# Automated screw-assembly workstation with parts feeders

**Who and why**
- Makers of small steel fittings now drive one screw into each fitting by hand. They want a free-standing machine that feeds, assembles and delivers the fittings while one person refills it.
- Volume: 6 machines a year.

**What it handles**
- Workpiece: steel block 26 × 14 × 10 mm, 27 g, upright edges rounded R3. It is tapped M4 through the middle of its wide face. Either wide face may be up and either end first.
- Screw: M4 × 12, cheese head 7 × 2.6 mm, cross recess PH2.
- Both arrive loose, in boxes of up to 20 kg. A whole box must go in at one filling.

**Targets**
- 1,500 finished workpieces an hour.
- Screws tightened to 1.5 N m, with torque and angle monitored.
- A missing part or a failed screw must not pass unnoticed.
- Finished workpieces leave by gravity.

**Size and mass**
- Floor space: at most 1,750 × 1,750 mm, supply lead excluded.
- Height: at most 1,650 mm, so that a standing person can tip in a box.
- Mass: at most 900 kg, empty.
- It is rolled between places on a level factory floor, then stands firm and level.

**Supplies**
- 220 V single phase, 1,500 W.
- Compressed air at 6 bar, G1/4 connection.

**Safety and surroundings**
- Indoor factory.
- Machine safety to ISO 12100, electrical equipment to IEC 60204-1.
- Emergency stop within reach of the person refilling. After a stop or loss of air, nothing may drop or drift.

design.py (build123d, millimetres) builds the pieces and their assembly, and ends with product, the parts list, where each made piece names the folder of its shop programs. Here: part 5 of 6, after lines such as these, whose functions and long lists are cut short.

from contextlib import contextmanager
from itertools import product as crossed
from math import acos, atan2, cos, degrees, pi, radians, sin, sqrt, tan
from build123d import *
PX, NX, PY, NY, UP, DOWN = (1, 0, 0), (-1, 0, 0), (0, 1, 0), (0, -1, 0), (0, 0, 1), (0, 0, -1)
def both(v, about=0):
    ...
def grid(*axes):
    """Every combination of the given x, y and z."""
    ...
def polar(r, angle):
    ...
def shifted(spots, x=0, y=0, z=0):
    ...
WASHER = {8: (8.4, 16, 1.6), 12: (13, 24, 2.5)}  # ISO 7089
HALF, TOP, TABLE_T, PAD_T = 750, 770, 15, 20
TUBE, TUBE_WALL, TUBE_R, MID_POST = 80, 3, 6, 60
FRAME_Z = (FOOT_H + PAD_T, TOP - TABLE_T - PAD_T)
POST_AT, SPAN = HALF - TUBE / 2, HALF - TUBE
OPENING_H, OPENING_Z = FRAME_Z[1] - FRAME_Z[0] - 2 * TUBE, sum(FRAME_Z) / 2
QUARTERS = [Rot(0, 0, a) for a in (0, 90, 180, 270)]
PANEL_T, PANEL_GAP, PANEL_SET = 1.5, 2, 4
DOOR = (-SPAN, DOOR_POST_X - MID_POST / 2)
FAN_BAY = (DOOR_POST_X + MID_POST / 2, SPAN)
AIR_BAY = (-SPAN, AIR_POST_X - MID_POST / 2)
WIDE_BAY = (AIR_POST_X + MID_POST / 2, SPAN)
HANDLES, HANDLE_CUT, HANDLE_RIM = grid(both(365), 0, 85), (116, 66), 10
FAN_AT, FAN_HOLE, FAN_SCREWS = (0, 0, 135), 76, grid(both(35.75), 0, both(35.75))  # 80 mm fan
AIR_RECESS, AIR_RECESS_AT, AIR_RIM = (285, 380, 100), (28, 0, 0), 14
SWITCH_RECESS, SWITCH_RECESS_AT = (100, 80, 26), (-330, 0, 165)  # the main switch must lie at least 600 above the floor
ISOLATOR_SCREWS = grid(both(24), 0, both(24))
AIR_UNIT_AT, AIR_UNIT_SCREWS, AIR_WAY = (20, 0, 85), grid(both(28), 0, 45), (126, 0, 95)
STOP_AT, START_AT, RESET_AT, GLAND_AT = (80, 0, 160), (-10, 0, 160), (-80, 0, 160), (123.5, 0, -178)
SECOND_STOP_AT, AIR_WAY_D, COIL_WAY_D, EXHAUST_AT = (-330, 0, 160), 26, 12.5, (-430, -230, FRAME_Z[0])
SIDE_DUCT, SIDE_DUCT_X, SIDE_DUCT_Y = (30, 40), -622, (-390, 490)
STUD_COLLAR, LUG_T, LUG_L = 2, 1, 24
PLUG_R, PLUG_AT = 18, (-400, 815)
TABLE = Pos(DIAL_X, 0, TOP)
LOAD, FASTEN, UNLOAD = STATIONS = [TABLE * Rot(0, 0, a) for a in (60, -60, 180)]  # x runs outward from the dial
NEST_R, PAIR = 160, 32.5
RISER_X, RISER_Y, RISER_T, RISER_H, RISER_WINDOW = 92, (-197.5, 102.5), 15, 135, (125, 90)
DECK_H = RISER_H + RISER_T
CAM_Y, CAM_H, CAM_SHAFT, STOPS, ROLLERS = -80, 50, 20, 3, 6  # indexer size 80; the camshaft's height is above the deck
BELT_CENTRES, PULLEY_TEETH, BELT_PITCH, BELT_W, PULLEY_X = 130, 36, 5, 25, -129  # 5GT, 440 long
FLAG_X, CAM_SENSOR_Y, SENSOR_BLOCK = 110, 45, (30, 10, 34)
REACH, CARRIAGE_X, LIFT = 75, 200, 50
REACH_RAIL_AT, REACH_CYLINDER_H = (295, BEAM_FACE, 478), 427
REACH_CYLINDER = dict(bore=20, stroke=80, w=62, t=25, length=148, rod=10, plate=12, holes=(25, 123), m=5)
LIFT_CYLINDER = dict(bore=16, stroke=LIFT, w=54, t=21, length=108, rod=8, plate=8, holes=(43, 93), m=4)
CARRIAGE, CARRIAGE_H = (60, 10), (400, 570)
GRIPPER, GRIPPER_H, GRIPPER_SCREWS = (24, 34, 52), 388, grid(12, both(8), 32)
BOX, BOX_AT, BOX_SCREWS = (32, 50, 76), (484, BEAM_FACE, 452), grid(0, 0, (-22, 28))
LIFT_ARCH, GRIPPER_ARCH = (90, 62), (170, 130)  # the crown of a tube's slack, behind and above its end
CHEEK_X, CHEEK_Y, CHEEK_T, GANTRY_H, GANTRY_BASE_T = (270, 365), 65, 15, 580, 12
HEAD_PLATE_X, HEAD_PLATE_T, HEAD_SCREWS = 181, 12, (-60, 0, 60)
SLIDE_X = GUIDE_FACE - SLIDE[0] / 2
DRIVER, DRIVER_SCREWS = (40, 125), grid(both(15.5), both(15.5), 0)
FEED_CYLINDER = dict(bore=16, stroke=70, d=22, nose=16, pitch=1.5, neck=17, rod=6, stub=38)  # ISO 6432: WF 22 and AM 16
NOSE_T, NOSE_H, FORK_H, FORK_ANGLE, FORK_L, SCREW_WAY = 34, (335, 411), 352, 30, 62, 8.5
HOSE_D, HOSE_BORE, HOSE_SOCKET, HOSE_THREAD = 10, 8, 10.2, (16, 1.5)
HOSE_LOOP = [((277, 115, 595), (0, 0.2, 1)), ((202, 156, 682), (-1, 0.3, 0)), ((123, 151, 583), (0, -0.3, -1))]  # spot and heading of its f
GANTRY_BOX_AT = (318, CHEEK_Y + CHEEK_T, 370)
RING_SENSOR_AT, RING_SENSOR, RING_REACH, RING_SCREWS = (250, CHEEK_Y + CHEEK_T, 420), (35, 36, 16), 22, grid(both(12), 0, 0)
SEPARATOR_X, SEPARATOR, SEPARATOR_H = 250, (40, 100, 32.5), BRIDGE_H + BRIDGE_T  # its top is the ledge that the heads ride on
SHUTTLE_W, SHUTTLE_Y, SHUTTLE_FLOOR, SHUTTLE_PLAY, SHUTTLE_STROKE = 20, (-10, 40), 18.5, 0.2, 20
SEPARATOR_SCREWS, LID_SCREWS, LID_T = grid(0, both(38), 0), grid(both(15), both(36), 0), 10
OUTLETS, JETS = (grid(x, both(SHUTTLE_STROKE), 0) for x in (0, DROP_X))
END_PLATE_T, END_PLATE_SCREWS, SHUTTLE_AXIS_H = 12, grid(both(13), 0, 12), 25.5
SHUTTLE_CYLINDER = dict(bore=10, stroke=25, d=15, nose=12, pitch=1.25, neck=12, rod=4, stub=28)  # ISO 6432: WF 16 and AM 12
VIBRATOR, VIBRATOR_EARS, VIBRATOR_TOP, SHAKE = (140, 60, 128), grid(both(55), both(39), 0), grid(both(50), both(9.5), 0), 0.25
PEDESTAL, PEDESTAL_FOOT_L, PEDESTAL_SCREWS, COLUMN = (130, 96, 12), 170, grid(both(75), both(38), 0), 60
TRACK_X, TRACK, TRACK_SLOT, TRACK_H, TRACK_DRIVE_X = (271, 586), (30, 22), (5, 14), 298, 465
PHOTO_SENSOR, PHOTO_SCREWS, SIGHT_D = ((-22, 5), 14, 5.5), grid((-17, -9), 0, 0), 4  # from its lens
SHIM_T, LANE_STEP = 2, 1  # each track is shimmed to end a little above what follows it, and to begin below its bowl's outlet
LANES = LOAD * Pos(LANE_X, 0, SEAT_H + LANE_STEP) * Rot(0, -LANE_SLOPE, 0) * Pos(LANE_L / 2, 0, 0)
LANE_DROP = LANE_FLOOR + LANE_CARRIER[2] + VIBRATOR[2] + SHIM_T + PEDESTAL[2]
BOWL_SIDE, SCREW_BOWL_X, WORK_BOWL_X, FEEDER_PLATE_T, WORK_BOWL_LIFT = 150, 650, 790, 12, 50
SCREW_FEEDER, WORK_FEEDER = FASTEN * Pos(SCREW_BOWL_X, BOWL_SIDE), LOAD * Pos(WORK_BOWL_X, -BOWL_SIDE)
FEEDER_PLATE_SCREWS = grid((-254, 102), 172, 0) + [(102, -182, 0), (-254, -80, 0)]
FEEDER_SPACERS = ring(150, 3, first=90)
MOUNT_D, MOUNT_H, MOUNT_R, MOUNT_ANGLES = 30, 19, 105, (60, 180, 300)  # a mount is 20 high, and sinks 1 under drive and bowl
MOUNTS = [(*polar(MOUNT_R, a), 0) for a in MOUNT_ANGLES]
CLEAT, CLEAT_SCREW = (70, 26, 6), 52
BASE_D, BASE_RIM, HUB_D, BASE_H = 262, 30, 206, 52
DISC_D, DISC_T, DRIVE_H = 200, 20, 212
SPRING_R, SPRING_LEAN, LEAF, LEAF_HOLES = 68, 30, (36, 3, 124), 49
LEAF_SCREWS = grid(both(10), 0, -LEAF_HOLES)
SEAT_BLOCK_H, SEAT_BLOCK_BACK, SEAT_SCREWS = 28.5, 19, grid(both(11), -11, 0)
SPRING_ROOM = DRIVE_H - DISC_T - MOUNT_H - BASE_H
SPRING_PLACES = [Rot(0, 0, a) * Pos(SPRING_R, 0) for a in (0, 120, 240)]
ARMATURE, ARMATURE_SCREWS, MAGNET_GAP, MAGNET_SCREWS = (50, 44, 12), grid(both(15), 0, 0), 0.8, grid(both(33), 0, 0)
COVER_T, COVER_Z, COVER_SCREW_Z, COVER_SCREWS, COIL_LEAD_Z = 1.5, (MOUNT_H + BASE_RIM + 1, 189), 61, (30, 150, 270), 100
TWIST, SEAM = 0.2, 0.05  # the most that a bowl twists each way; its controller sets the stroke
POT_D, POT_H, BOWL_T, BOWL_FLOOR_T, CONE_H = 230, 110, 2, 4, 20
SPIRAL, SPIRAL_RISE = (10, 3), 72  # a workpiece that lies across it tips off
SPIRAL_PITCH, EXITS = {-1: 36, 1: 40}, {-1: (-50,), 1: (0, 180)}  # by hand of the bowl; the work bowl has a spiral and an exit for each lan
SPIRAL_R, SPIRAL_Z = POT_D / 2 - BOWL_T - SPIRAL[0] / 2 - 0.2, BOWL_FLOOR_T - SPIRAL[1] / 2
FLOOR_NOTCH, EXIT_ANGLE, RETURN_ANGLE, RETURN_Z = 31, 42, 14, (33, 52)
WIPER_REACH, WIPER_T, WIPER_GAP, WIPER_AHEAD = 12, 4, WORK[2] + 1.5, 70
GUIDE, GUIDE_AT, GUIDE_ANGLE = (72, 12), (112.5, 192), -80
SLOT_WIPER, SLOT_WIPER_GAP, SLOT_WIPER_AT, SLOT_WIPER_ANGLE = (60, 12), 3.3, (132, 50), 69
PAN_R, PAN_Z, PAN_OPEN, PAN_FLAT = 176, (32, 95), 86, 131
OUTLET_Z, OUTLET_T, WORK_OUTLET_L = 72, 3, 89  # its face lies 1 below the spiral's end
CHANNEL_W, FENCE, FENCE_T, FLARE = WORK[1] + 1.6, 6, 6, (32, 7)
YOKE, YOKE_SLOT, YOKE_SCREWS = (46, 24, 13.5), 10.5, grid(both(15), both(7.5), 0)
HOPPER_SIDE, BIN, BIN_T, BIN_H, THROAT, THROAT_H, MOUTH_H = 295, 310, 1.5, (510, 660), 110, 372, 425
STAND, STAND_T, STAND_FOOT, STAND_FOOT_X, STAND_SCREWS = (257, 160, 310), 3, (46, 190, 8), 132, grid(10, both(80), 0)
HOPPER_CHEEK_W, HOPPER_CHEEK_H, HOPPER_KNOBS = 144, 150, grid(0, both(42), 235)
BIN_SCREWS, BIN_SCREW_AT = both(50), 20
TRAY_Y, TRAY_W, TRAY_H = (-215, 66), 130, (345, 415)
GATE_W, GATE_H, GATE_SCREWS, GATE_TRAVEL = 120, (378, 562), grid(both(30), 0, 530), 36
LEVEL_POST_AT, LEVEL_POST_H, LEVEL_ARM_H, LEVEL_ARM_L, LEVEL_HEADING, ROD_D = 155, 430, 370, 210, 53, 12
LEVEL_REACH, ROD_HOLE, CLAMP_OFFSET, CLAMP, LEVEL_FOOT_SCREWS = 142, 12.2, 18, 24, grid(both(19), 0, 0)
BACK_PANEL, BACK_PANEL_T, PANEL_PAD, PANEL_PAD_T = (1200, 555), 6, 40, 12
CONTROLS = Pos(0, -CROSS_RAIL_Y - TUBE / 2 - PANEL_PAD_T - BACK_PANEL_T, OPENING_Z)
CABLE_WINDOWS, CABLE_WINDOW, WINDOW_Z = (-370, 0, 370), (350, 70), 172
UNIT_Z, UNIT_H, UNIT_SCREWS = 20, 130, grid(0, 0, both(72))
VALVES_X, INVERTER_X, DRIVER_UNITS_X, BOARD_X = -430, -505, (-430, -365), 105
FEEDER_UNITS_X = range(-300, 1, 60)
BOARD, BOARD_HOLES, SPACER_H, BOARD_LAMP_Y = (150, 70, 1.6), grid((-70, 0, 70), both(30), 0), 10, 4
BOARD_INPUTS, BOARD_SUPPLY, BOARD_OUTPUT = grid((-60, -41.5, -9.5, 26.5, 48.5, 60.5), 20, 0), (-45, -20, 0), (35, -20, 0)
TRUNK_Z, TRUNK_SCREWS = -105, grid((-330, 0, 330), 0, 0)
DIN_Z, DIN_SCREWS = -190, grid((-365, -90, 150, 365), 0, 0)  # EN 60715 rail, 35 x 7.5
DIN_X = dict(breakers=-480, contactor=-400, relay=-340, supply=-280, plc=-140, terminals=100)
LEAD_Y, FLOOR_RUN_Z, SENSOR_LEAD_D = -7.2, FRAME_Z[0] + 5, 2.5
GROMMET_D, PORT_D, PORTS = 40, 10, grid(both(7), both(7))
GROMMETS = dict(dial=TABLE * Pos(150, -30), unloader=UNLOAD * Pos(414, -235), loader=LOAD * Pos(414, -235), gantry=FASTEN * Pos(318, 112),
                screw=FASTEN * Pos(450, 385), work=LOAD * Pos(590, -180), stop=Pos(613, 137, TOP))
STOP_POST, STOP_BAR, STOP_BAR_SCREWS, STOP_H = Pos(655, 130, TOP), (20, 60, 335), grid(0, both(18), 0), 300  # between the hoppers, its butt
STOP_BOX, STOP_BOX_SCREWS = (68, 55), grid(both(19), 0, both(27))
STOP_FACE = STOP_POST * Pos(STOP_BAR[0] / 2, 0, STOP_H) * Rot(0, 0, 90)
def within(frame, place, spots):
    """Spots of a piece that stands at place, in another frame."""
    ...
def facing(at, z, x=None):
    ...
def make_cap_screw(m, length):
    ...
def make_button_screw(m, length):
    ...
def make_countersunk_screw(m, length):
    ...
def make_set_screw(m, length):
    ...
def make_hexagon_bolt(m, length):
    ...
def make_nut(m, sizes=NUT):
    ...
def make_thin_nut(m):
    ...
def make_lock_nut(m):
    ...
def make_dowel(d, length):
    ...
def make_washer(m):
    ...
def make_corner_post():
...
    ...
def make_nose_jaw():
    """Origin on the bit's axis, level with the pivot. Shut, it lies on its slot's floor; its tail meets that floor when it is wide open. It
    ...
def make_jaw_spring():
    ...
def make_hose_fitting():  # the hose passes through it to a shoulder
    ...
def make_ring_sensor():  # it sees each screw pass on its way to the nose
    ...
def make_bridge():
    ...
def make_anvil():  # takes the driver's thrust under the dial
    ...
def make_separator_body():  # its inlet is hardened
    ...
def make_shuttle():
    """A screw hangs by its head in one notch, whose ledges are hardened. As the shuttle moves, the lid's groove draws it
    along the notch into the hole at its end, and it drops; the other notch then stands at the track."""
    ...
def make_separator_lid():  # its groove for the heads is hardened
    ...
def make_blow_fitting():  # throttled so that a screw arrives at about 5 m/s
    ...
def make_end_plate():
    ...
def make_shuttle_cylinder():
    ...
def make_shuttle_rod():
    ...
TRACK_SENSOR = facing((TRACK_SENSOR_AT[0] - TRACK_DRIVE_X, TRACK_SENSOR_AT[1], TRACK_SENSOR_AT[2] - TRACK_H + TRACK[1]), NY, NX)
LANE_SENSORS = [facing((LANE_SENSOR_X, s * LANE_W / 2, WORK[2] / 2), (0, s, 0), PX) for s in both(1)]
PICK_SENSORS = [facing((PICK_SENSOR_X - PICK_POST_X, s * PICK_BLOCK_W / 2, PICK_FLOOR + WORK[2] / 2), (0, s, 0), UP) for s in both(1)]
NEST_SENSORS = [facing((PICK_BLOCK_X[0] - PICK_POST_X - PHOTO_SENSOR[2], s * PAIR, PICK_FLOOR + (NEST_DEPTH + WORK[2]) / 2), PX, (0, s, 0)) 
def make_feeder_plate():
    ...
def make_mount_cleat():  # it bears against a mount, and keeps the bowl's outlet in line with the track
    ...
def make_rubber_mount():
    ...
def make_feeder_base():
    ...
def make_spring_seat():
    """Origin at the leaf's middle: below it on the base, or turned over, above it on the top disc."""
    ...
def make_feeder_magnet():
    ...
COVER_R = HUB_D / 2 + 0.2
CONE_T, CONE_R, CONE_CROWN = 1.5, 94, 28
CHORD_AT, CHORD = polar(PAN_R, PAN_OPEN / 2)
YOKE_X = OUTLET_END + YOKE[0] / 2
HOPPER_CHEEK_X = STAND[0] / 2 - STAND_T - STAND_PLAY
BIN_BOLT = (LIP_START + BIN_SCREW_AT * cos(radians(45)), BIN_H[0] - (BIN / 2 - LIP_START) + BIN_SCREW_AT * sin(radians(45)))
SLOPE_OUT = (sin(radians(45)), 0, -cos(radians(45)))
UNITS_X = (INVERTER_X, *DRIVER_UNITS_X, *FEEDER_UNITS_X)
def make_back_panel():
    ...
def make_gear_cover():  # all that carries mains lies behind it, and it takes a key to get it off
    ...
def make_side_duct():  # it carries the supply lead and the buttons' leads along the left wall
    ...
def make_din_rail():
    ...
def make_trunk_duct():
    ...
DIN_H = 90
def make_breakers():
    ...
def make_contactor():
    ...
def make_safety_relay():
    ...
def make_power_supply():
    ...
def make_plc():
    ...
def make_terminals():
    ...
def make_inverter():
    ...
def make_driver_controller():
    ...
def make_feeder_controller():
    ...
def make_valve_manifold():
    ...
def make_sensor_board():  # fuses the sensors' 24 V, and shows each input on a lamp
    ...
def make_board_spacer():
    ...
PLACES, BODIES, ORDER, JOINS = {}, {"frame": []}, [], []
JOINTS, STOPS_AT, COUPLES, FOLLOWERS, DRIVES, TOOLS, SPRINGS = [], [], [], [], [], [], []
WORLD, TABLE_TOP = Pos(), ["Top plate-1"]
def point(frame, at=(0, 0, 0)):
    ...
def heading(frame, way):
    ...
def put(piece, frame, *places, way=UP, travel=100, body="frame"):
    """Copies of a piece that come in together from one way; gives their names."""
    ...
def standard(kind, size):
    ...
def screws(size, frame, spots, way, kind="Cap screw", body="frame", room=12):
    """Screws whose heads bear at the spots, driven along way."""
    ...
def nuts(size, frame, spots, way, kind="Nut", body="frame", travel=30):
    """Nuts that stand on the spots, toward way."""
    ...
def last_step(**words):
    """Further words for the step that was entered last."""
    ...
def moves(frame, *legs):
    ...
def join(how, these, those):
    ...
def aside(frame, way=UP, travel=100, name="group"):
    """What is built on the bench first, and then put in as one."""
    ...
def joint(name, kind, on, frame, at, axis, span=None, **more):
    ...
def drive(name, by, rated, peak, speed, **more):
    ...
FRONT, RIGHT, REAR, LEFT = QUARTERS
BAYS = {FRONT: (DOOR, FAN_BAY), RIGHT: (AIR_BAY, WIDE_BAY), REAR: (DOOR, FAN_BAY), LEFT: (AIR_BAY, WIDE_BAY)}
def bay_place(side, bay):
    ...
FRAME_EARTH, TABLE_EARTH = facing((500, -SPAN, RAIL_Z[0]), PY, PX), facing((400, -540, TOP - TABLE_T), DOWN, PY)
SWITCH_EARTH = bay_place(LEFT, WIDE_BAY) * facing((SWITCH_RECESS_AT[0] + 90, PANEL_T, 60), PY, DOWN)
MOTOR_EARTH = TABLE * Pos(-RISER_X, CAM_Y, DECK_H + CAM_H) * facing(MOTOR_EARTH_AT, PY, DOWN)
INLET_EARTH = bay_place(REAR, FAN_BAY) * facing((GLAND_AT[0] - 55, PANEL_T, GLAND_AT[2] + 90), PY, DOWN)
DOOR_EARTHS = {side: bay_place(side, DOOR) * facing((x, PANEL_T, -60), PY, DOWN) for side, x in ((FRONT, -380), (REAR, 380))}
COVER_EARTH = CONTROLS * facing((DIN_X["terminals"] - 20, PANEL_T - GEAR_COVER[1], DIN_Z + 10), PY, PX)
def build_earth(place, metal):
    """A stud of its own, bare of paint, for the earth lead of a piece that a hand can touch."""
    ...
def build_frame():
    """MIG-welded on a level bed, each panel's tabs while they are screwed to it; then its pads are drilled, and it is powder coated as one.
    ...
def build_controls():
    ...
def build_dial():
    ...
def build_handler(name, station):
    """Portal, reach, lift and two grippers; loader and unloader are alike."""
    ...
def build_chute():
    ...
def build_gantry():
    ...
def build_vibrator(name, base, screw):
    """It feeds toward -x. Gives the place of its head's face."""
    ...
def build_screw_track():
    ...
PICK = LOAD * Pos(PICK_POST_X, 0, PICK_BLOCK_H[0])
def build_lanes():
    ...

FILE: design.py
def build_bowl_drive(name, feeder, hand, lift):
    """hand: 1 if the parts run counter-clockwise."""
    floor = feeder * Pos(0, 0, lift + FEEDER_PLATE_T)
    if lift:
        put("Feeder spacer", feeder, *FEEDER_SPACERS)
    with aside(feeder, UP, 60, "feeder base"):
        put("Feeder base", floor, (0, 0, MOUNT_H))
        put("Rubber mount", floor, *MOUNTS, way=DOWN, travel=30)
        put("Raised plate" if lift else "Feeder plate", feeder, (0, 0, lift), way=DOWN)
        screws("M8x20", feeder, shifted(MOUNTS, z=lift), UP, "Countersunk screw")
    for a in () if lift else MOUNT_ANGLES:
        mount = floor * Rot(0, 0, a) * Pos(MOUNT_R, 0)
        put("Mount cleat", mount, way=PX, travel=30)
        screws("M6x16", mount, [(CLEAT_SCREW, 0, CLEAT[2])], DOWN)
    screws("M8x70" if lift else "M8x25", floor, FEEDER_SPACERS if lift else FEEDER_PLATE_SCREWS, DOWN)
    base, disc = floor * Pos(0, 0, MOUNT_H + BASE_H), floor * Pos(0, 0, DRIVE_H - DISC_T)
    magnet = put("Feeder magnet", base)
    screws("M6x20", base, shifted(MAGNET_SCREWS, z=8), DOWN)
    middles = [base * place * Pos(0, 0, SPRING_ROOM / 2) * Rot(0, 0, 90 - 90 * hand) for place in SPRING_PLACES]
    over, heads = Rot(180, 0, 0), shifted(SEAT_SCREWS, z=SEAT_BLOCK_H - SPRING_ROOM / 2)
    for middle in middles:
        put("Spring seat", middle)
        screws("M6x40", middle, heads, DOWN)
    with aside(feeder, UP, 60, "top disc"):
        put("Top disc", disc, body=name)
        armature = put("Armature", disc, way=DOWN, body=name)
        screws("M6x25", disc, shifted(ARMATURE_SCREWS, z=-ARMATURE[2]), UP, "Countersunk screw", name)
        for middle in middles:
            put("Spring seat", middle * over, body=name)
            screws("M6x40", middle * over, heads, DOWN, body=name)
    leaves = []
    for middle in middles:
        leaf = middle * Rot(SPRING_LEAN, 0, 0)
        leaves += put("Leaf spring", leaf, way=(hand, 0, 0), travel=60)
        for end, body in ((leaf, "frame"), (leaf * over, name)):
            put("Spring clamp", end, (0, LEAF[1] / 2, -LEAF_HOLES), way=PY, travel=30, body=body)
            screws("M6x16", end, shifted(LEAF_SCREWS, y=LEAF[1] / 2 + 5), NY, body=body)
        SPRINGS.append({"copy": leaves[-1], "from": ["frame", point(leaf, (0, 0, -LEAF_HOLES))], "to": [name, point(leaf, (0, 0, LEAF_HOLES))]})
    cover = put("Drive cover", floor, travel=180)
    join("snap", put("Coil grommet", floor, facing((-COVER_R - COVER_T / 2 + 0.15, 0, COIL_LEAD_Z), NX), way=NX, travel=10), cover)
    for a in COVER_SCREWS:
        screws("M4x10", floor, [(*polar(COVER_R + COVER_T, a), COVER_SCREW_Z)], (*polar(-1, a), 0), "Button screw")
    joint(name, "hinge", "frame", disc, (0, 0, 0), (0, 0, hand), both(TWIST), flexes=leaves[0])  # all three leaves bend, and the disc lifts 0.14 as it twists
    drive(name, magnet + armature, 12, 20, 75)


def build_bowl(name, feeder, hand, lift):
    """TIG-welded, then sprayed with polyurethane."""
    bowl, kind = feeder * Pos(0, 0, lift + FEEDER_PLATE_T + DRIVE_H), "Work bowl" if hand > 0 else "Bowl"
    pan, outlet = bowl * Rot(0, 0, hand * PAN_FLAT) * Pos(0, 0, PAN_Z[0]), bowl * Pos(0, 0, OUTLET_Z)
    pitch, over = SPIRAL_PITCH[hand], Rot(180, 0, 0)
    starts = [a - 0.2 - 360 * SPIRAL_RISE / pitch for a in EXITS[hand]]
    leaning = lambda r, angle, lean, z: Rot(0, 0, hand * angle) * Pos(r, 0, z) * Rot(0, 0, hand * lean)
    with aside(feeder, UP, 150, "bowl"):
        wall = put(f"{kind} wall", bowl, body=name)
        spirals = put("Right spiral" if hand > 0 else "Left spiral", bowl, *(leaning(0, a, 0, SPIRAL_Z) for a in starts), travel=120, body=name)
        join("weld", wall, spirals)
        bottom = put(f"{kind} floor", bowl, Rot(0, 0, hand * (starts[0] + FLOOR_NOTCH / 2 - 0.3)), way=DOWN, body=name)
        join("weld", wall + spirals, bottom)
        put("Cone spacer", bowl, (0, 0, BOWL_FLOOR_T), body=name)
        join("weld", bottom, put("Bowl cone", bowl, Pos(0, 0, CONE_H - CONE_T) * over, travel=120, body=name))
        floor = put("Pan floor", pan, way=DOWN, body=name)
        join("weld", floor, wall)
        if hand < 0:
            join("weld", floor, put("Track guide", bowl, leaning(*GUIDE_AT, GUIDE_ANGLE, PAN_Z[0] + BOWL_T), way=(*polar(1, hand * (GUIDE_AT[1] + GUIDE_ANGLE)), 0), body=name))
        rim = put("Pan wall", pan, body=name)
        join("weld", floor, rim + put("Pan flat", pan, Pos(CHORD_AT + BOWL_T / 2, 0) * Rot(0, 0, 90 - 90 * hand), way=PX, body=name))
        if hand < 0:
            track = put("Screw outlet", outlet, Pos(0, 0, OUTLET_T) * over, body=name)
            join("weld", track, wall + rim + put("Exit wiper", outlet, Pos(0, 0, OUTLET_T + FENCE_T) * over, body=name))
            join("weld", track, put("Slot wiper", outlet, leaning(*SLOT_WIPER_AT, SLOT_WIPER_ANGLE, OUTLET_T), body=name))
            yoke = outlet * Pos(YOKE_X, -BOWL_SIDE)
            put("Outlet yoke", yoke, way=NX, travel=60, body=name)
            screws("M3x12", yoke, shifted(YOKE_SCREWS, z=OUTLET_T), DOWN, "Countersunk screw", name)
        else:
            height = BOWL_FLOOR_T + SPIRAL_RISE - pitch * WIPER_AHEAD / 360 + WIPER_GAP + WIPER_T / 2
            slope = Rot(degrees(atan2(pitch, 2 * pi * SPIRAL_R)), 0, 0)
            join("weld", wall, put("Height wiper", bowl, *(leaning(0, a - WIPER_AHEAD, 0, height) * slope for a in EXITS[hand]), travel=50, body=name))
            track = put("Work outlet", outlet, body=name)
            join("weld", track, wall + rim)
            for piece in ("Inner guide", "Inner fence", "Outer guide", "Outer fence"):
                join("weld", track, put(piece, outlet, (0, 0, OUTLET_T), body=name))
    put(standard("Washer", "M12"), bowl, (0, 0, CONE_H), body=name)
    screws("M12x40", bowl, [(0, 0, CONE_H + WASHER[12][2])], DOWN, body=name)


def build_hopper(name, feeder, hand, lift):
    foot = hopper_place(feeder, hand)
    head, sides = foot * Pos(0, 0, lift), (Pos(), Rot(0, 0, 180))
    with aside(foot, UP, 60, "hopper stand"):
        stand = put("Hopper stand", foot)
        join("weld", stand, put("Stand foot", WORLD, *stand_feet(foot), way=DOWN))
        for side in sides:
            join("weld", stand, put("Work stop" if hand > 0 else "Hopper stop", foot * side, way=NX, travel=20))
    for place in stand_feet(foot):
        screws("M8x20", place, shifted(STAND_SCREWS, z=STAND_FOOT[2]), DOWN)
    shelf = head * Pos(0, 0, TRAY_H[0] - VIBRATOR[2]) * Rot(0, 0, -90)
    with aside(foot, UP, 180, "hopper carrier"):
        deck = put("Hopper shelf", shelf)
        cheeks = [put("Hopper cheek", head * side, (HOPPER_CHEEK_X, 0, 0), way=PX)[0] for side in sides]
        join("weld", cheeks, deck + put("Hopper back", head, (0, HOPPER_CHEEK_W / 2, 0), way=PY))
        join("weld", cheeks, put("Hopper front", head, (0, -HOPPER_CHEEK_W / 2, 0), way=NY))
        for side, cheek in zip(sides, cheeks):
            join("weld", [cheek], put("Knob bar", head * side, (HOPPER_CHEEK_X - STAND_T, 0, 0), way=NX, travel=20))
    for side in sides:
        put("Star knob", head * side, *(facing(s, PX) for s in shifted(HOPPER_KNOBS, STAND[0] / 2)), way=PX, travel=60)
    top = build_vibrator(name, shelf * sides[1], "M6x20") * sides[1]
    nuts("M6", shelf, shifted(VIBRATOR_EARS, z=-STAND_T), DOWN, "Lock nut")
    put("Hopper tray", top, body=name)
    screws("M4x8", top, shifted(VIBRATOR_TOP, z=BIN_T), DOWN, "Button screw", name)
    with aside(foot, UP, 150, "bin"):
        walls = [put(piece, head * q, way=PX) for piece, q in zip(("Bin side", "Bin back", "Bin side", "Bin front"), QUARTERS)]
        for k in range(4):
            join("weld", walls[k], walls[k - 1])
        put("Work gate" if hand > 0 else "Hopper gate", head, (0, -BIN / 2, 0), way=NY)
        screws("M5x10", head, shifted(GATE_SCREWS, y=-BIN / 2 - BIN_T), PY)
        nuts("M5", head, shifted(GATE_SCREWS, y=BIN_T - BIN / 2), PY, "Lock nut")
    bolts = lambda out: shifted(grid(BIN_BOLT[0], BIN_SCREWS, BIN_BOLT[1]), *(Vector(SLOPE_OUT) * out))
    for side in sides:
        screws("M5x12", head * side, bolts(-BIN_T), SLOPE_OUT, "Button screw")
        nuts("M5", head * side, bolts(STAND_T), SLOPE_OUT, "Lock nut")


def level_arm(feeder, hand, lift):
    return level_place(feeder, hand) * Pos(0, 0, LEVEL_ARM_H + lift)


def build_level_sensor(feeder, hand, lift):
    foot = level_place(feeder, hand) * Pos(0, 0, 0 if lift else FEEDER_PLATE_T)
    arm, grip = level_arm(feeder, hand, lift) * Rot(90 - 90 * hand, 0, 0), ROD_D / 2
    with aside(foot, UP, 400, "level post"):
        put("Level foot", foot)
        put("Level post", foot, travel=60)
        screws("M6x8", foot, [(0, grip + 8, 20)], NY, "Set screw")
    screws("M5x16", foot, shifted(LEVEL_FOOT_SCREWS, z=8), DOWN, room=450)
    with aside(foot, UP, 140, "level arm"):
        put("Level arm", arm, facing((-45, CLAMP_OFFSET, 0), PX))
        for x, way in ((0, NX), (LEVEL_REACH, PX)):
            put("Cross clamp", arm, (x, 0, 0), way=way, travel=70)
            put("Wing screw", arm, facing((x, CLAMP_OFFSET + grip + 12, 0), PY, UP), way=PY, travel=20)
        put("Level probe", level_arm(feeder, hand, lift), (LEVEL_REACH, 0, 0), way=DOWN, travel=50)
        put("Wing screw", arm, facing((LEVEL_REACH, -grip - 12, 0), NY, UP), way=NY, travel=20)
    put("Wing screw", arm, facing((0, -grip - 12, 0), NY, UP), way=NY, travel=20)


def recess_place(side, bay, at, size):
    return bay_place(side, bay) * Pos(at) * Pos(0, size[2], 0)


AIR_WALL, SWITCH_WALL = recess_place(LEFT, AIR_BAY, AIR_RECESS_AT, AIR_RECESS), recess_place(LEFT, WIDE_BAY, SWITCH_RECESS_AT, SWITCH_RECESS)


def build_through_panel(outer, inner, place):
    put(outer, place, way=NY, travel=30)
    put(inner, place, (0, PANEL_T, 0), way=PY, travel=30)


def build_stop_post():
    put("Stop post", STOP_POST)
    for spot in shifted(STOP_BAR_SCREWS, z=-TABLE_T):
        screws("M8x30", STOP_POST, [spot], UP, room=200)
    put("Stop box", STOP_FACE, way=NY)
    screws("M4x16", STOP_FACE, shifted(STOP_BOX_SCREWS, y=-8), PY, room=60)
    put("Station button", STOP_FACE, (0, -STOP_BOX[1], 0), way=NY, travel=30)


def build_panels():
    place = bay_place(LEFT, AIR_BAY)
    with aside(place, NY, 150, "air panel"):
        front, tray = put("Air panel", place), put("Air recess", AIR_WALL, way=PY)
        join("weld", front, tray + put("Air rim", place * Pos(AIR_RECESS_AT), (0, -PANEL_T, 0), way=NY, travel=20))
        join("snap", put("Air grommet", AIR_WALL * Pos(AIR_WAY), facing((0, PANEL_T / 2, 0), PY), way=PY, travel=10), tray)
        unit = AIR_WALL * Pos(AIR_UNIT_AT)
        with aside(unit, NY, 120, "air unit"):
            put("Air unit", unit)
            put("Air valve", unit, (-80, -40, 0), way=NX, travel=20)
        screws("M5x12", unit, shifted(AIR_UNIT_SCREWS, y=PANEL_T), NY)
        nuts("M5", unit, shifted(AIR_UNIT_SCREWS, y=-3), NY)
    place, switch = bay_place(LEFT, WIDE_BAY), SWITCH_WALL * Pos(0, PANEL_T, 0)
    with aside(place, NY, 150, "switch panel"):
        front = put("Switch panel", place)
        join("weld", front, put("Switch recess", SWITCH_WALL, way=PY))
        build_earth(SWITCH_EARTH, front)
        isolator = put("Isolator", switch, way=PY)
        screws("M4x8", SWITCH_WALL, ISOLATOR_SCREWS, PY, "Button screw")
        isolator += put("Isolator knob", switch, way=NY, body="isolator")
    joint("isolator", "hinge", "frame", switch, (0, 0, 0), PY, (0, 90), holds_by=isolator)
    place = bay_place(FRONT, FAN_BAY)
    with aside(place, NY, 60, "fan panel"):
        put("Fan panel", place)
        put("Fan", place * Pos(FAN_AT), (0, PANEL_T, 0), way=PY)
        put("Fan bezel", place * Pos(FAN_AT), way=NY)
        screws("M4x12", place * Pos(FAN_AT), shifted(FAN_SCREWS, y=-2), PY, "Button screw")
    place = bay_place(REAR, FAN_BAY)
    with aside(place, NY, 80, "inlet panel"):
        build_earth(INLET_EARTH, put("Inlet panel", place))
        for outer, inner, at in (("Stop button", "Stop contacts", STOP_AT), ("Start button", "Start contacts", START_AT),
                                 ("Reset button", "Reset contacts", RESET_AT), ("Mains gland", "Gland nut", GLAND_AT)):
            build_through_panel(outer, inner, place * Pos(at))
    put("Mains plug", WORLD, Pos(*PLUG_AT, PLUG_R) * Rot(0, 0, -90))
    place = bay_place(RIGHT, WIDE_BAY)
    with aside(place, NY, 80, "vent panel"):
        put("Vent panel", place)
        build_through_panel("Stop button", "Stop contacts", place * Pos(SECOND_STOP_AT))
    put("Plain panel", bay_place(RIGHT, AIR_BAY), way=NY)
    for side, bays in BAYS.items():
        for bay in bays:
            place, spots = bay_place(side, bay), [spot for spot, _ in tabs(bay)]
            if bay != DOOR:
                screws("M4x6", place, spots, PY, "Button screw")
                continue
            magnets = put("Door magnet", place, *shifted(spots, y=PANEL_T), way=NY, travel=20)
            with aside(place, NY, 60, "door"):
                door = put("Door", place)
                join("snap", put("Flush pull", place, *HANDLES, way=NY, travel=40), door)
                build_earth(DOOR_EARTHS[side], door)
            last_step(turn={"at": point(place, (0, 2 * PANEL_T, -OPENING_H / 2 + 2 * PANEL_T)), "axis": heading(place, PX), "angle": 20}, path=moves(place, (0, 0, 12), (0, -80, 0)))
            join("magnet", door, magnets)


FEEDERS = {"screw": (SCREW_FEEDER, -1, 0), "work": (WORK_FEEDER, 1, WORK_BOWL_LIFT)}


def build():
    build_frame()
    build_controls()
    build_dial()
    build_gantry()
    for name, feeder in FEEDERS.items():
        build_bowl_drive(f"{name} bowl", *feeder)
    build_screw_track()
    build_lanes()
    build_handler("loader", LOAD)
    build_handler("unloader", UNLOAD)
    build_chute()
    for name, feeder in FEEDERS.items():
        build_bowl(f"{name} bowl", *feeder)
    for feeder in FEEDERS.values():
        build_level_sensor(*feeder)
    for name, feeder in FEEDERS.items():
        build_hopper(f"{name} tray", *feeder)
    build_stop_post()
    build_panels()


def copies(name, piece):
    return [place * piece for place in PLACES[name]]


# ---------------------------------------------------------------- cables, tubes and hoses
POWER, SIGNAL, EARTH, AIR, HOSE = "#3c3c3c rubber", "#707070 rubber", "#9ab020 rubber", "#8794a8 rubber", "#a0a0a0 plastic"


def via(frame, *spots):
    return [Vector(point(frame, at)) for at in spots]


def fixed(d, finish, corners, r=None, on="frame"):
    """A run on the frame: straight from corner to corner, with a bend in each. It may begin on a body that shakes."""
    along = lambda a, b: (b - a).normalized()
    corners = corners[:1] + [b for a, b in zip(corners, corners[1:]) if (b - a).length > 0.01]
    through = [(corners[0], along(*corners[:2]))]
    for k, (a, b, c) in enumerate(zip(corners, corners[1:], corners[2:])):
        into, out = along(a, b), along(b, c)
        room = min((b - a).length * (0.49 if k else 0.98), (c - b).length * (0.49 if k < len(corners) - 3 else 0.98))
        cut = min((r or 4.5 * d) * tan(radians(into.get_angle(out)) / 2), room)
        through += [(b - into * cut, into), (b + out * cut, out)] if cut > 0.5 else []
    through.append((corners[-1], along(*corners[-2:])))
    return {"d": d, "finish": finish, "through": [["frame" if k else on, point(WORLD, at), heading(WORLD, way)] for k, (at, way) in enumerate(through)]}


def loop(d, finish, frame, *stations, after=None):
    """A run with slack, through (body, spot, direction); it may continue a fixed one."""
    return {"d": d, "finish": finish, "through": (after["through"] if after else []) + [[body, point(frame, at), heading(frame, way)] for body, at, way in stations]}


def bush(grommet, port, h):
    return via(GROMMETS[grommet], (*PORTS[port], h))


def to_window(start, level):
    """Up through the gear cover's gap, and back through the panel's window."""
    (x, y, _), z = start[-1], WINDOW_Z + level
    return via(CONTROLS, *start, (x, y, z), (x, 110, z))


def to_table(start, grommet, port, level):
    """From the back panel and under the table to a bush; the run goes on upward from there."""
    return to_window(start, level) + bush(grommet, port, OPENING_Z + WINDOW_Z + level - TOP)


def unit_top(x, dx=15):
    return [(x + dx, LEAD_Y, UNIT_Z + UNIT_H / 2)]


def valve_top(dx):
    return [(VALVES_X + dx, BACK_PANEL_T + 20, UNIT_Z + UNIT_H / 2)]


def board_pin(spot):
    x, z = BOARD_X + spot[0], UNIT_Z + spot[1]
    return [(x, -SPACER_H - BOARD[2], z), (x, -45, z)]


def board_input(k):
    x = BOARD_X + BOARD_INPUTS[k][0]
    return board_pin(BOARD_INPUTS[k]) + [(x, -45, 82), (x, LEAD_Y, 112)]


def floor_run(x, lane, device, dx=0):
    """From x along a lane on the cabinet's floor, and up through the gear cover's gap to a device on the rail."""
    end, y, z = DIN_X[device] + dx, -80 - 6 * lane, FLOOR_RUN_Z - OPENING_Z
    return via(CONTROLS, (x, y, z), (end, y, z), (end, LEAD_Y, z), (end, LEAD_Y, DIN_Z - DIN_H / 2))


def floor_drop(x, z, lane, device, dx=0):
    """The same, from a height."""
    run = floor_run(x, lane, device, dx)
    return [Vector(x, run[0].Y, z)] + run


def duct_run(y, lane, device, dx=0):
    """From y forward in the side duct, each lane in a place of its own, and down to the floor."""
    x, z = SIDE_DUCT_X + 8.5 * (lane % 3 - 1), FRAME_Z[0] + TUBE + PANEL_PAD_T + 11 + 8 * (lane // 3)
    run = floor_run(SIDE_DUCT_X + 62, lane, device, dx)
    return via(WORLD, (x, y, z), (x, run[0].Y, z)) + run


def panel_wiring():
    """Leads from device to device, through the slots of the duct; those for power have live, neutral and earth cores."""
    on_rail = lambda name, dx=0: (DIN_X[name] + dx, DIN_Z + DIN_H / 2)
    unit = lambda x: (20 * round(x / 20), UNIT_Z - UNIT_H / 2)
    through_duct = lambda a, b, y, z: via(CONTROLS, (a[0], y, a[1]), (a[0], y, z), (b[0], y, z), (b[0], y, b[1]))
    links = [(on_rail("breakers", 20), on_rail("contactor"), POWER), (on_rail("breakers"), on_rail("supply"), POWER), (on_rail("contactor"), on_rail("terminals", -60), POWER),
             (on_rail("supply"), on_rail("plc", -80), SIGNAL), (on_rail("relay"), on_rail("contactor"), SIGNAL), (on_rail("supply"), on_rail("relay"), SIGNAL),
             (on_rail("plc", 80), on_rail("terminals", -60), SIGNAL), (on_rail("relay"), on_rail("plc", -60), SIGNAL)]
    links += [(on_rail("terminals", 20 * (k // 3) - 40), unit(x), POWER) for k, x in enumerate(UNITS_X)]
    runs = [fixed(6 if finish == POWER else 4, finish, through_duct(a, b, -19 - 6.5 * (k % 3), TRUNK_Z + 13 - 4 * (k // 3)), 19) for k, (a, b, finish) in enumerate(links)]
    for k, (x, dx) in enumerate(zip(UNITS_X, (-80, -80, -60, -60, -40, -40, 20, 80, 60))):  # the PLC starts and stops each of them
        runs.append(fixed(4, SIGNAL, through_duct(on_rail("plc", dx), unit(x), -52 - 5 * (k % 2), TRUNK_Z - 9 + 4.5 * (k // 2)), 19))
    for spot, (x, z), level in ((BOARD_SUPPLY, on_rail("supply"), TRUNK_Z + 8), (BOARD_OUTPUT, on_rail("plc"), TRUNK_Z)):
        runs.append(fixed(4, SIGNAL, via(CONTROLS, *board_pin(spot), (BOARD_X + spot[0], -45, level), (x, -45, level), (x, -45, z))))
    (x, z), riser, back = on_rail("plc", 40), BOARD_X - 67, BACK_PANEL_T + 20
    runs.append(fixed(6, SIGNAL, via(CONTROLS, (x, -45, z), (x, -45, TRUNK_Z - 2), (riser, -45, TRUNK_Z - 2), (riser, -45, 82), (riser, LEAD_Y, 112), (riser, LEAD_Y, WINDOW_Z),
                                     (riser, back + 20, WINDOW_Z), (riser, back + 20, 60), (VALVES_X + 150, back, 60), (VALVES_X + 85, back, 60))))  # to the valves
    return runs


def supply_runs():
    inlet, switch, air = bay_place(REAR, FAN_BAY), SWITCH_WALL * Pos(0, 40, -31), AIR_WALL * Pos(AIR_UNIT_AT)
    way_x, _, way_z = Vector(AIR_WAY) - Vector(AIR_UNIT_AT)
    gland, back, (out_x, out_y, floor) = inlet * Pos(GLAND_AT), BACK_PANEL_T + 24, EXHAUST_AT
    runs = [fixed(10, POWER, via(WORLD, (*PLUG_AT, PLUG_R), (SIDE_DUCT_X, PLUG_AT[1], PLUG_R)) + via(gland, (0, HALF - PANEL_SET - PLUG_AT[1], 0), (0, 560, 0)) + via(switch, (-15, 0, -120), (-15, 0, 0))),
            fixed(8, POWER, via(switch, (15, 0, 0), (15, 0, -100)) + duct_run(0, 1, "breakers")),
            *(fixed(5, SIGNAL, via(inlet * Pos(at), (0, 49, 0), (0, 100, 0)) + duct_run(560, *to)) for at, to in ((STOP_AT, (0, "relay", -8)), (RESET_AT, (2, "relay", -3)), (START_AT, (5, "plc", -60)))),
            fixed(5, SIGNAL, via(bay_place(RIGHT, WIDE_BAY) * Pos(SECOND_STOP_AT), (0, 49, 0), (0, 90, 0), (0, 90, -370)) + floor_drop(SPAN - 14, FRAME_Z[0] + TUBE + 7, 9, "relay", 8)),
            fixed(5, SIGNAL, via(STOP_FACE, (0, 0, 0)) + bush("stop", 2, STOP_H) + bush("stop", 2, -160)
                  + via(bay_place(RIGHT, WIDE_BAY) * Pos(SECOND_STOP_AT), (0, 126, 12), (0, 49, 12))),  # the post's button, in series with the one below it
            *(fixed(2, finish, via(bay_place(FRONT, FAN_BAY) * Pos(FAN_AT), (dx, 20, -40), (dx, 20, -70), (dx, 100, -150), (dx, 100, FLOOR_RUN_Z - OPENING_Z - FAN_AT[2]))
                    + floor_run(sum(FAN_BAY) / 2 + dx, lane, "supply", dx)) for dx, lane, finish in ((-3, 11, "red rubber"), (3, 10, "blue rubber"))),
            fixed(8, AIR, via(air, (80, -45, way_z - 5), (way_x + 2, -45, way_z - 5), (way_x + 2, 85, way_z - 5)) + via(CONTROLS, (VALVES_X - 130, back, 60), (VALVES_X - 85, back, 60))),
            fixed(10, AIR, via(CONTROLS, (VALVES_X, back, UNIT_Z - UNIT_H / 2), (VALVES_X, back, -100)) + via(WORLD, (out_x, out_y, floor + 110), (out_x, out_y, floor - 4))),  # the exhaust
            fixed(4, SIGNAL, via(air, (70, -40, 45), (way_x - 4, -40, way_z + 6), (way_x - 4, 35, way_z + 6)) + duct_run(240, 8, "relay", 2.5))]

    lug = lambda stud: via(stud, *grid((LUG_L, LUG_L + 22), 0, 2.8 + STUD_COLLAR * (stud is not MOTOR_EARTH)))
    slack = lambda stud: via(stud, (140, 0, 60), (140, 90, 160), (232, 60, 130))  # so that the door can be stood aside
    motor = via(TABLE, (-RISER_X, 10, 20), (120, 10, 20)) + bush("dial", 1, 60) + bush("dial", 1, -140) + via(WORLD, (300, -200, TOP - 140))
    earths = {FRAME_EARTH: via(WORLD, (560, -600, FLOOR_RUN_Z)) + floor_run(560, 12, "terminals", 70), TABLE_EARTH: floor_drop(400, TOP - 70, 2, "terminals", 55),
              MOTOR_EARTH: motor + floor_drop(300, TOP - 140, 0, "terminals", 40), INLET_EARTH: duct_run(600, 3, "terminals", -70), SWITCH_EARTH: duct_run(-60, 4, "terminals", -55),
              DOOR_EARTHS[REAR]: slack(DOOR_EARTHS[REAR]) + via(WORLD, (SIDE_DUCT_X + 8, 600, FLOOR_RUN_Z)) + duct_run(540, 6, "terminals", -40),
              DOOR_EARTHS[FRONT]: slack(DOOR_EARTHS[FRONT]) + floor_run(-500, 13, "terminals", -25),
              COVER_EARTH: via(COVER_EARTH, (120, 0, 25), (120, 45, 45), (0, 45, 45), (0, 0, 55)) + via(CONTROLS, (DIN_X["terminals"] - 20, -50, DIN_Z + 10))}
    return runs + [fixed(4, EARTH, lug(stud) + way) for stud, way in earths.items()]


def dial_runs():
    motor, switch = DECK_H + CAM_H - BELT_CENTRES, DECK_H + CAM_H
    return [*(fixed(d, POWER, to_table(unit_top(INVERTER_X, dx), "dial", port, level) + bush("dial", port, motor + dz) + via(TABLE, (135 - RISER_X, -24, motor + dz)))
              for d, dx, port, level, dz in ((8, 15, 0, 5, -6), (5, -15, 2, 14, 12))),  # to the motor, and to its brake
            fixed(4, SIGNAL, to_table(board_input(0), "dial", 3, 0) + bush("dial", 3, switch) + via(TABLE, (157, 30, switch), (FLAG_X, 30, switch), (FLAG_X, CAM_Y + 73, switch)))]


def handler_runs(name, station, valve_dx, pin, level):
    x, y, h = BOX_AT
    low, top, inner = h - BOX[2] / 2 - 12, h + BOX[2] / 2, x - BOX[0] / 2
    runs = []
    for d, finish, start, port, socket, cross in ((10, AIR, valve_top(valve_dx), 3, 12, 335), (6, SIGNAL, board_input(pin), 1, 36, 320)):
        corner = within(station, GROMMETS[name], [(*PORTS[port], 0)])[0][0]
        runs.append(fixed(d, finish, to_table(start, name, port, level) + bush(name, port, cross) + via(station, (corner, y + socket, cross), (x, y + socket, cross), (x, y + socket, low))))
    rear, middle = REACH_CYLINDER_X + REACH_CYLINDER["length"], y + REACH_CYLINDER["t"] / 2
    for dz in both(REACH_CYLINDER["bore"] / 2 + 4):
        runs.append(loop(4, AIR, station, ("frame", (inner, middle, REACH_CYLINDER_H + 6 + dz), NX), ("frame", (rear + 18, middle, REACH_CYLINDER_H + dz), NX)))
    runs.append(loop(3, SIGNAL, station, ("frame", (inner, y + 22, 456), NX), ("frame", (rear, y + 22, 456), NX)))
    reach, lift = f"{name} reach", f"{name} lift"

    def arch(d, finish, start, body, end, crown):
        """From the junction box to what moves, with slack for the whole reach."""
        return loop(d, finish, station, ("frame", start, UP), (reach, (end[0] + crown[0], (start[1] + end[1]) / 2, end[2] + crown[1]), (end[0] - start[0], end[1] - start[1], 0)), (body, end, DOWN))

    for k, dx in enumerate(both(LIFT_CYLINDER["bore"] / 2 + 4)):
        runs.append(arch(4, AIR, (x - 8, y + 30 + 6 * k, top), reach, (CARRIAGE_X + dx, LIFT_Y, CARRIAGE_H[1] + 18), LIFT_ARCH))
    runs.append(arch(3, SIGNAL, (x - 8, y + 24, top), reach, (CARRIAGE_X + 22, LIFT_Y, CARRIAGE_H[1]), LIFT_ARCH))
    for k, side in enumerate(both(PAIR)):  # two tubes and the reed switch's lead go to each gripper; they are drawn as one
        runs.append(arch(6, AIR, (x - 8 + 14 * k, y + 44, top), lift, (CARRIAGE_X - 4, side - 9, GRIPPER_H + GRIPPER[2] + 10), GRIPPER_ARCH))
    return runs


def part_sensor_runs():
    """From the sensors at the stops, over the nest and on the lanes to the loader's junction box."""
    (x, y, h), tail = BOX_AT, lambda place, by: via(place, *grid((PHOTO_SENSOR[0][0], PHOTO_SENSOR[0][0] - by), 0, PHOTO_SENSOR[2] / 2))
    face, ways = y + BOX[1], []
    for s, side, front, lane in zip(both(1), PICK_SENSORS, NEST_SENSORS, LANE_SENSORS):
        ways += [(tail(PICK * side, 25) + via(LOAD, (262, s * 62, 200)), "frame"),
                 (tail(PICK * front, 9) + via(LOAD, (208.5, s * 1.5, 250), (208.5, -66 + 2 * s, 220)), "frame"),
                 (tail(LANES * Pos(0, s * PAIR) * lane, 18) + via(LANES, (90, s * 51, -30), (90, -62 + 4 * s, -30)), "lanes")]
    runs = []
    for k, (way, body) in enumerate(ways):
        socket, z, row = x - 12.5 + 5 * k, h - 12 + 12 * (k % 3), face + 11 - 3 * k
        table = via(LOAD, (300, row, 2), (socket, row, 2)) if body == "frame" else via(LOAD, (socket, face + 11, 380))
        runs.append(fixed(SENSOR_LEAD_D, SIGNAL, way + table + via(LOAD, (socket, face + 11, z), (socket, face, z)), on=body))
    return runs

def gantry_runs():
    x, y, h = GANTRY_BOX_AT
    low, top, head = h - BOX[2] / 2 - 12, h + BOX[2] / 2, GANTRY_H + HEAD_PLATE_T
    inner, outer = both(BOX[0] / 2, x)
    runs = [fixed(d, finish, to_table(start, "gantry", port, level) + bush("gantry", port, 150) + via(FASTEN, (x, y + socket, 260), (x, y + socket, low)))
            for d, finish, start, port, socket, level in ((10, AIR, valve_top(45), 2, 12, -14), (6, SIGNAL, board_input(3), 3, 36, 10))]
    for k, side in enumerate(both(1)):
        lane, dy = side * PAIR, PORTS[1 - k][1]
        riser = fixed(7, POWER, to_table(unit_top(DRIVER_UNITS_X[k]), "gantry", 1 - k, 20 + 8 * k) + bush("gantry", 1 - k, 100) + via(FASTEN, (288, 112 + dy, 200), (288, 112 + dy, 520)))
        runs.append(loop(7, POWER, FASTEN, ("frame", (255, 70 * k + 8, 660), (-1, -0.3, 0.3)), (f"feed {k + 1}", (185, 62 * k, 677), (-1, -0.3, 0)),
                         (f"feed {k + 1}", (NEST_R, lane, DRIVER_H + DRIVER[1] + 10), DOWN), after=riser))
        fitting = SLIDE_X + FEED_CYLINDER["d"] / 2 + 16
        for n, z in enumerate((head + 8, head + round_length(**FEED_CYLINDER) - 8)):
            at = (x - 10 + 6 * n, y + 8 + 8 * k)
            runs.append(fixed(4, AIR, via(FASTEN, (*at, top), (*at, top + 30), (250 + 6 * n, at[1], 550), (250 + 6 * n, at[1], z), (245, lane, z), (fitting, lane, z))))
        at = (x + 4, y + 8 + 8 * k)
        runs.append(fixed(3, SIGNAL, via(FASTEN, (*at, top), (*at, top + 30), (263, at[1], 550), (263, at[1], head + 22), (245, lane, head + 22), (SLIDE_X + FEED_CYLINDER["d"] / 2 + 5, lane, head + 22))))
        jet = shifted(JETS, SEPARATOR_X)[k][:2]
        runs.append(fixed(4, AIR, via(FASTEN, (outer, y + 10 + 8 * k, 385), (385 + 8 * k, y + 10 + 8 * k, 385), (385 + 8 * k, jet[1], 385), (*jet, 385), (*jet, SEPARATOR_H + SEPARATOR[2] + LID_T + 16))))
        runs.append(screw_hose(f"nose {k + 1}", side))
        port = (SEPARATOR_X, SEPARATOR[1] / 2 + END_PLATE_T + (8, round_length(**SHUTTLE_CYLINDER) - 8)[k])
        under = SEPARATOR_H + SHUTTLE_AXIS_H - SHUTTLE_CYLINDER["d"] / 2 - 16
        runs.append(fixed(4, AIR, via(FASTEN, (inner, y + 10 + 8 * k, 345), (275, y + 10 + 8 * k, 345), (275, y + 10 + 8 * k, 235), *([(SEPARATOR_X, y + 10, 235)] * (1 - k)), (*port, 235), (*port, under))))
    reed, (ring_x, ring_y, ring_h) = (SEPARATOR_X, SEPARATOR[1] / 2 + END_PLATE_T + 22), Vector(RING_SENSOR_AT) + Vector(RING_SENSOR[0] / 2, 5, 0)
    runs.append(fixed(3, SIGNAL, via(FASTEN, (inner, y + 28, 345), (264, y + 28, 345), (264, y + 28, 255), (*reed, 255), (*reed, under + 11))))
    for way in ([(ring_x, ring_y, ring_h), (285, ring_y, ring_h), (285, ring_y, 392), (inner, ring_y, 392)],
                [(ring_x, -ring_y, ring_h), (372, -ring_y, ring_h), (372, y + 36, 398), (outer, y + 36, 398)]):
        runs.append(fixed(SENSOR_LEAD_D, SIGNAL, via(FASTEN, *way)))
    stay, gap = FASTEN * Pos(TRACK_DRIVE_X, 0, TRACK_H - TRACK[1]) * TRACK_SENSOR, CHEEK_X[1] + 7.5
    runs.append(fixed(SENSOR_LEAD_D, SIGNAL, via(stay, (-22, 0, 5.5), (-32, 0, 5.5), (-32, 25, 5.5), (-13, 50, 3.5), (-13, 140, 3.5))
                      + via(FASTEN, (572, -58, 2), (gap, -58, 2), (gap, y + 36, 2), (gap, y + 36, 355), (outer, y + 36, 355)), on="screw track"))
    return runs


def screw_hose(nose, side):
    """10 x 8, from its shoulder in the separator through the ring sensor, and in a wide, free loop to its shoulder in the nose."""
    mouth, way = Vector(NEST_R, side * (PAIR + FORK_MOUTH[1]), FORK_H + FORK_MOUTH[2]), Vector(0, side * FORK_WAY[1], FORK_WAY[2])
    bend, near, (x, y, h) = 70, SHUTTLE_STROKE, RING_SENSOR_AT
    still = [(near, SEPARATOR_H + 5, DOWN), (near, 215, DOWN), (near + bend, 215 - bend, (0, side, 0)), (near + 2 * bend, 215, UP), (near + 2 * bend, 285, UP),
             (y + RING_REACH, h - 15, UP), (y + RING_REACH, h + 25, UP)]
    handed = lambda v: (v[0], side * v[1], v[2])
    return loop(HOSE_D, HOSE, FASTEN, *(("frame", (x, side * u, z), heads) for u, z, heads in still), *(("frame", handed(at), handed(heads)) for at, heads in HOSE_LOOP),
                (nose, tuple(mouth + way * 25), -way), (nose, tuple(mouth - way * 20), -way))


def feeder_runs(name, units, pin):
    feeder, hand, lift = FEEDERS[name]
    drive_floor, hopper, arm = feeder * Pos(0, 0, lift + FEEDER_PLATE_T), hopper_place(feeder, hand) * Pos(0, 0, lift), level_arm(feeder, hand, lift)
    track = FASTEN * Pos(TRACK_DRIVE_X, 0, TRACK_H - TRACK[1] - VIBRATOR[2]) if hand < 0 else LANES * Pos(0, 0, PEDESTAL[2] + SHIM_T - LANE_DROP)
    coil, shaker, ports = lift + FEEDER_PLATE_T + COIL_LEAD_Z, TRAY_H[0] - VIBRATOR[2] + 45, (2, 0, 3, 1) if hand < 0 else (3, 1, 2, 0)
    up = lambda start, k, h: to_table(start, name, ports[k], 3 + 7 * k) + bush(name, ports[k], h)
    return [fixed(6, POWER, up(unit_top(units[0]), 0, coil) + via(drive_floor, (-160, 0, COIL_LEAD_Z), (-ARMATURE[0] / 2, 0, COIL_LEAD_Z))),
            fixed(6, POWER, up(unit_top(units[1]), 1, 200) + via(track, (0, -hand * 90, 45), (0, -hand * VIBRATOR[1] / 2, 45))),
            fixed(6, POWER, up(unit_top(units[2]), 2, shaker + lift) + via(hopper, (hand * 200, 115, shaker), (0, 115, shaker), (0, VIBRATOR[0] / 2 - 14, shaker))),
            fixed(4, SIGNAL, up(board_input(pin), 3, 80) + via(arm, (-20, -hand * 16, 80 - LEVEL_ARM_H - lift), (-20, -hand * 16, -70), (30, -hand * 16, -40), (30, -hand * 16, 45), (LEVEL_REACH, 0, 45), (LEVEL_REACH, 0, 20)))]


def cables():
    return (supply_runs() + panel_wiring() + dial_runs() + gantry_runs() + part_sensor_runs()
            + handler_runs("unloader", UNLOAD, -35, 1, 4) + handler_runs("loader", LOAD, 0, 2, 16)
            + feeder_runs("screw", FEEDER_UNITS_X[3:], 5) + feeder_runs("work", FEEDER_UNITS_X[:3], 4))


if __name__ == "__main__":
    build()
    assembly = Compound(children=[
        *copies("Corner post", make_corner_post()),  # Corner post
        *copies("Frame rail", make_frame_rail()),  # Frame rail
        *copies("Mid post", make_mid_post()),  # Mid post
        *copies("Panel tab", make_panel_tab()),  # Panel tab
        *copies("Door pin", make_door_pin()),  # Door pin
        *copies("Panel pad", make_panel_pad()),  # Panel pad
        *copies("Corner pad", make_corner_pad()),  # Corner pad
        *copies("Corner foot plate", make_corner_foot_plate()),  # Corner foot plate
        *copies("Mid pad", make_mid_pad()),  # Mid pad
        *copies("Mid foot plate", make_mid_foot_plate()),  # Mid foot plate
        *copies("Cabinet floor", make_cabinet_floor()),  # Cabinet floor
        *copies("Exhaust silencer", make_exhaust_silencer()),  # Exhaust silencer
        *copies("Gland nut", make_gland_nut()),  # Gland nut
        *copies("Earth stud", make_earth_stud()),  # Earth stud
        *copies("Earth lug", make_earth_lug()),  # Earth lug
        *copies("Lock nut M6", make_lock_nut(6)),  # Lock nut M6
        *copies("Castor", make_castor()),  # Castor
        *copies("Cap screw M8x20", make_cap_screw(8, 20)),  # Cap screw M8x20
        *copies("Levelling foot", make_levelling_foot()),  # Levelling foot
        *copies("Nut M16", make_nut(16)),  # Nut M16
        *copies("Side duct", make_side_duct()),  # Side duct
        *copies("Button screw M6x12", make_button_screw(6, 12)),  # Button screw M6x12
        *copies("Back panel", make_back_panel()),  # Back panel
        *copies("Din rail", make_din_rail()),  # Din rail
        *copies("Button screw M4x6", make_button_screw(4, 6)),  # Button screw M4x6
        *copies("Breakers", make_breakers()),  # Breakers
        *copies("Contactor", make_contactor()),  # Contactor
        *copies("Safety relay", make_safety_relay()),  # Safety relay
        *copies("Power supply", make_power_supply()),  # Power supply
        *copies("Plc", make_plc()),  # Plc
        *copies("Terminals", make_terminals()),  # Terminals
        *copies("Trunk duct", make_trunk_duct()),  # Trunk duct
        *copies("Button screw M4x8", make_button_screw(4, 8)),  # Button screw M4x8
        *copies("Inverter", make_inverter()),  # Inverter
        *copies("Driver controller", make_driver_controller()),  # Driver controller
        *copies("Feeder controller", make_feeder_controller()),  # Feeder controller
        *copies("Valve manifold", make_valve_manifold()),  # Valve manifold
        *copies("Cap screw M4x10", make_cap_screw(4, 10)),  # Cap screw M4x10
        *copies("Board spacer", make_board_spacer()),  # Board spacer
        *copies("Sensor board", make_sensor_board()),  # Sensor board
        *copies("Cap screw M3x6", make_cap_screw(3, 6)),  # Cap screw M3x6
        *copies("Gear cover", make_gear_cover()),  # Gear cover
        *copies("Button screw M6x16", make_button_screw(6, 16)),  # Button screw M6x16
        *copies("Top plate", make_top_plate()),  # Top plate
        *copies("Washer M8", make_washer(8)),  # Washer M8
        *copies("Cap screw M8x30", make_cap_screw(8, 30)),  # Cap screw M8x30
        *copies("Cable bush", make_cable_bush()),  # Cable bush
        *copies("Dowel 6x20", make_dowel(6, 20)),  # Dowel 6x20
        *copies("Riser side", make_riser_side()),  # Riser side
        *copies("Riser deck", make_riser_deck()),  # Riser deck
        *copies("Cap screw M6x20", make_cap_screw(6, 20)),  # Cap screw M6x20
        *copies("Indexer housing", make_indexer_housing()),  # Indexer housing
        *copies("Indexer cam", make_indexer_cam()),  # Indexer cam
        *copies("Indexer turret", make_indexer_turret()),  # Indexer turret
        *copies("Bearing carrier", make_bearing_carrier()),  # Bearing carrier
        *copies("Cam bearing", make_cam_bearing()),  # Cam bearing
        *copies("Turret bearing", make_turret_bearing()),  # Turret bearing
        *copies("Cap screw M8x25", make_cap_screw(8, 25)),  # Cap screw M8x25
        *copies("Motor plate", make_motor_plate()),  # Motor plate
        *copies("Gearmotor", make_gearmotor()),  # Gearmotor
        *copies("Gearmotor shaft", make_gearmotor_shaft()),  # Gearmotor shaft
        *copies("Thick washer", make_thick_washer()),  # Thick washer
        *copies("Cap screw M6x25", make_cap_screw(6, 25)),  # Cap screw M6x25
        *copies("Cap screw M6x10", make_cap_screw(6, 10)),  # Cap screw M6x10
        *copies("Cam key", make_cam_key()),  # Cam key
        *copies("Motor key", make_motor_key()),  # Motor key
        *copies("Cam pulley", make_cam_pulley()),  # Cam pulley
        *copies("Motor pulley", make_motor_pulley()),  # Motor pulley
        *copies("Belt", make_belt()),  # Belt
        *copies("Set screw M5x8", make_set_screw(5, 8)),  # Set screw M5x8
        *copies("Dwell flag", make_dwell_flag()),  # Dwell flag
        *copies("Sensor block", make_sensor_block()),  # Sensor block
        *copies("Cap screw M4x35", make_cap_screw(4, 35)),  # Cap screw M4x35
        *copies("Dwell switch", make_dwell_switch()),  # Dwell switch
        *copies("Thin nut M8x1", make_thin_nut(8)),  # Thin nut M8x1
        *copies("Dial", make_dial()),  # Dial
        *copies("Clamp disc", make_clamp_disc()),  # Clamp disc
        *copies("Countersunk screw M8x30", make_countersunk_screw(8, 30)),  # Countersunk screw M8x30
        *copies("Dowel 5x20", make_dowel(5, 20)),  # Dowel 5x20
        *copies("Nest", make_nest()),  # Nest
        *copies("Cap screw M5x20", make_cap_screw(5, 20)),  # Cap screw M5x20
        *copies("Gantry base", make_gantry_base()),  # Gantry base
        *copies("Gantry cheek", make_gantry_cheek()),  # Gantry cheek
        *copies("Bridge", make_bridge()),  # Bridge
        *copies("Anvil", make_anvil()),  # Anvil
        *copies("Separator body", make_separator_body()),  # Separator body
        *copies("Hose fitting", make_hose_fitting()),  # Hose fitting
        *copies("Shuttle", make_shuttle()),  # Shuttle
        *copies("Separator lid", make_separator_lid()),  # Separator lid
        *copies("Cap screw M4x16", make_cap_screw(4, 16)),  # Cap screw M4x16
        *copies("Blow fitting", make_blow_fitting()),  # Blow fitting
        *copies("End plate", make_end_plate()),  # End plate
        *copies("Cap screw M4x20", make_cap_screw(4, 20)),  # Cap screw M4x20
        *copies("Shuttle cylinder", make_shuttle_cylinder()),  # Shuttle cylinder
        *copies("Shuttle rod", make_shuttle_rod()),  # Shuttle rod
        *copies("Nut M4", make_nut(4)),  # Nut M4
        *copies("Cross plate", make_cross_plate()),  # Cross plate
        *copies("Nose bar", make_nose_bar()),  # Nose bar
        *copies("Head plate", make_head_plate()),  # Head plate
        *copies("Feed rail", make_feed_rail()),  # Feed rail
        *copies("Feed guide", make_feed_guide()),  # Feed guide
        *copies("Cap screw M3x12", make_cap_screw(3, 12)),  # Cap screw M3x12
        *copies("Driver slide", make_driver_slide()),  # Driver slide
        *copies("Driver shelf", make_driver_shelf()),  # Driver shelf
        *copies("Feed cylinder", make_feed_cylinder()),  # Feed cylinder
        *copies("Feed rod", make_feed_rod()),  # Feed rod
        *copies("Thin nut M6", make_thin_nut(6)),  # Thin nut M6
        *copies("Driver", make_driver()),  # Driver
        *copies("Driver spindle", make_driver_spindle()),  # Driver spindle
        *copies("Nose carrier", make_nose_carrier()),  # Nose carrier
        *copies("Hexagon bolt M6x25", make_hexagon_bolt(6, 25)),  # Hexagon bolt M6x25
        *copies("Nut M6", make_nut(6)),  # Nut M6
        *copies("Cap screw M3x25", make_cap_screw(3, 25)),  # Cap screw M3x25
        *copies("Nose link", make_nose_link()),  # Nose link
        *copies("Nose block", make_nose_block()),  # Nose block
        *copies("Jaw spring", make_jaw_spring()),  # Jaw spring
        *copies("Nose jaw", make_nose_jaw()),  # Nose jaw
        *copies("Dowel 4x30", make_dowel(4, 30)),  # Dowel 4x30
        *copies("Dowel 4x40", make_dowel(4, 40)),  # Dowel 4x40
        *copies("Cap screw M4x45", make_cap_screw(4, 45)),  # Cap screw M4x45
        *copies("Junction box", make_junction_box()),  # Junction box
        *copies("Ring sensor", make_ring_sensor()),  # Ring sensor
        *copies("Feeder base", make_feeder_base()),  # Feeder base
        *copies("Rubber mount", make_rubber_mount()),  # Rubber mount
        *copies("Feeder plate", make_feeder_plate()),  # Feeder plate
        *copies("Countersunk screw M8x20", make_countersunk_screw(8, 20)),  # Countersunk screw M8x20
        *copies("Mount cleat", make_mount_cleat()),  # Mount cleat
        *copies("Cap screw M6x16", make_cap_screw(6, 16)),  # Cap screw M6x16
        *copies("Feeder magnet", make_feeder_magnet()),  # Feeder magnet
        *copies("Spring seat", make_spring_seat()),  # Spring seat
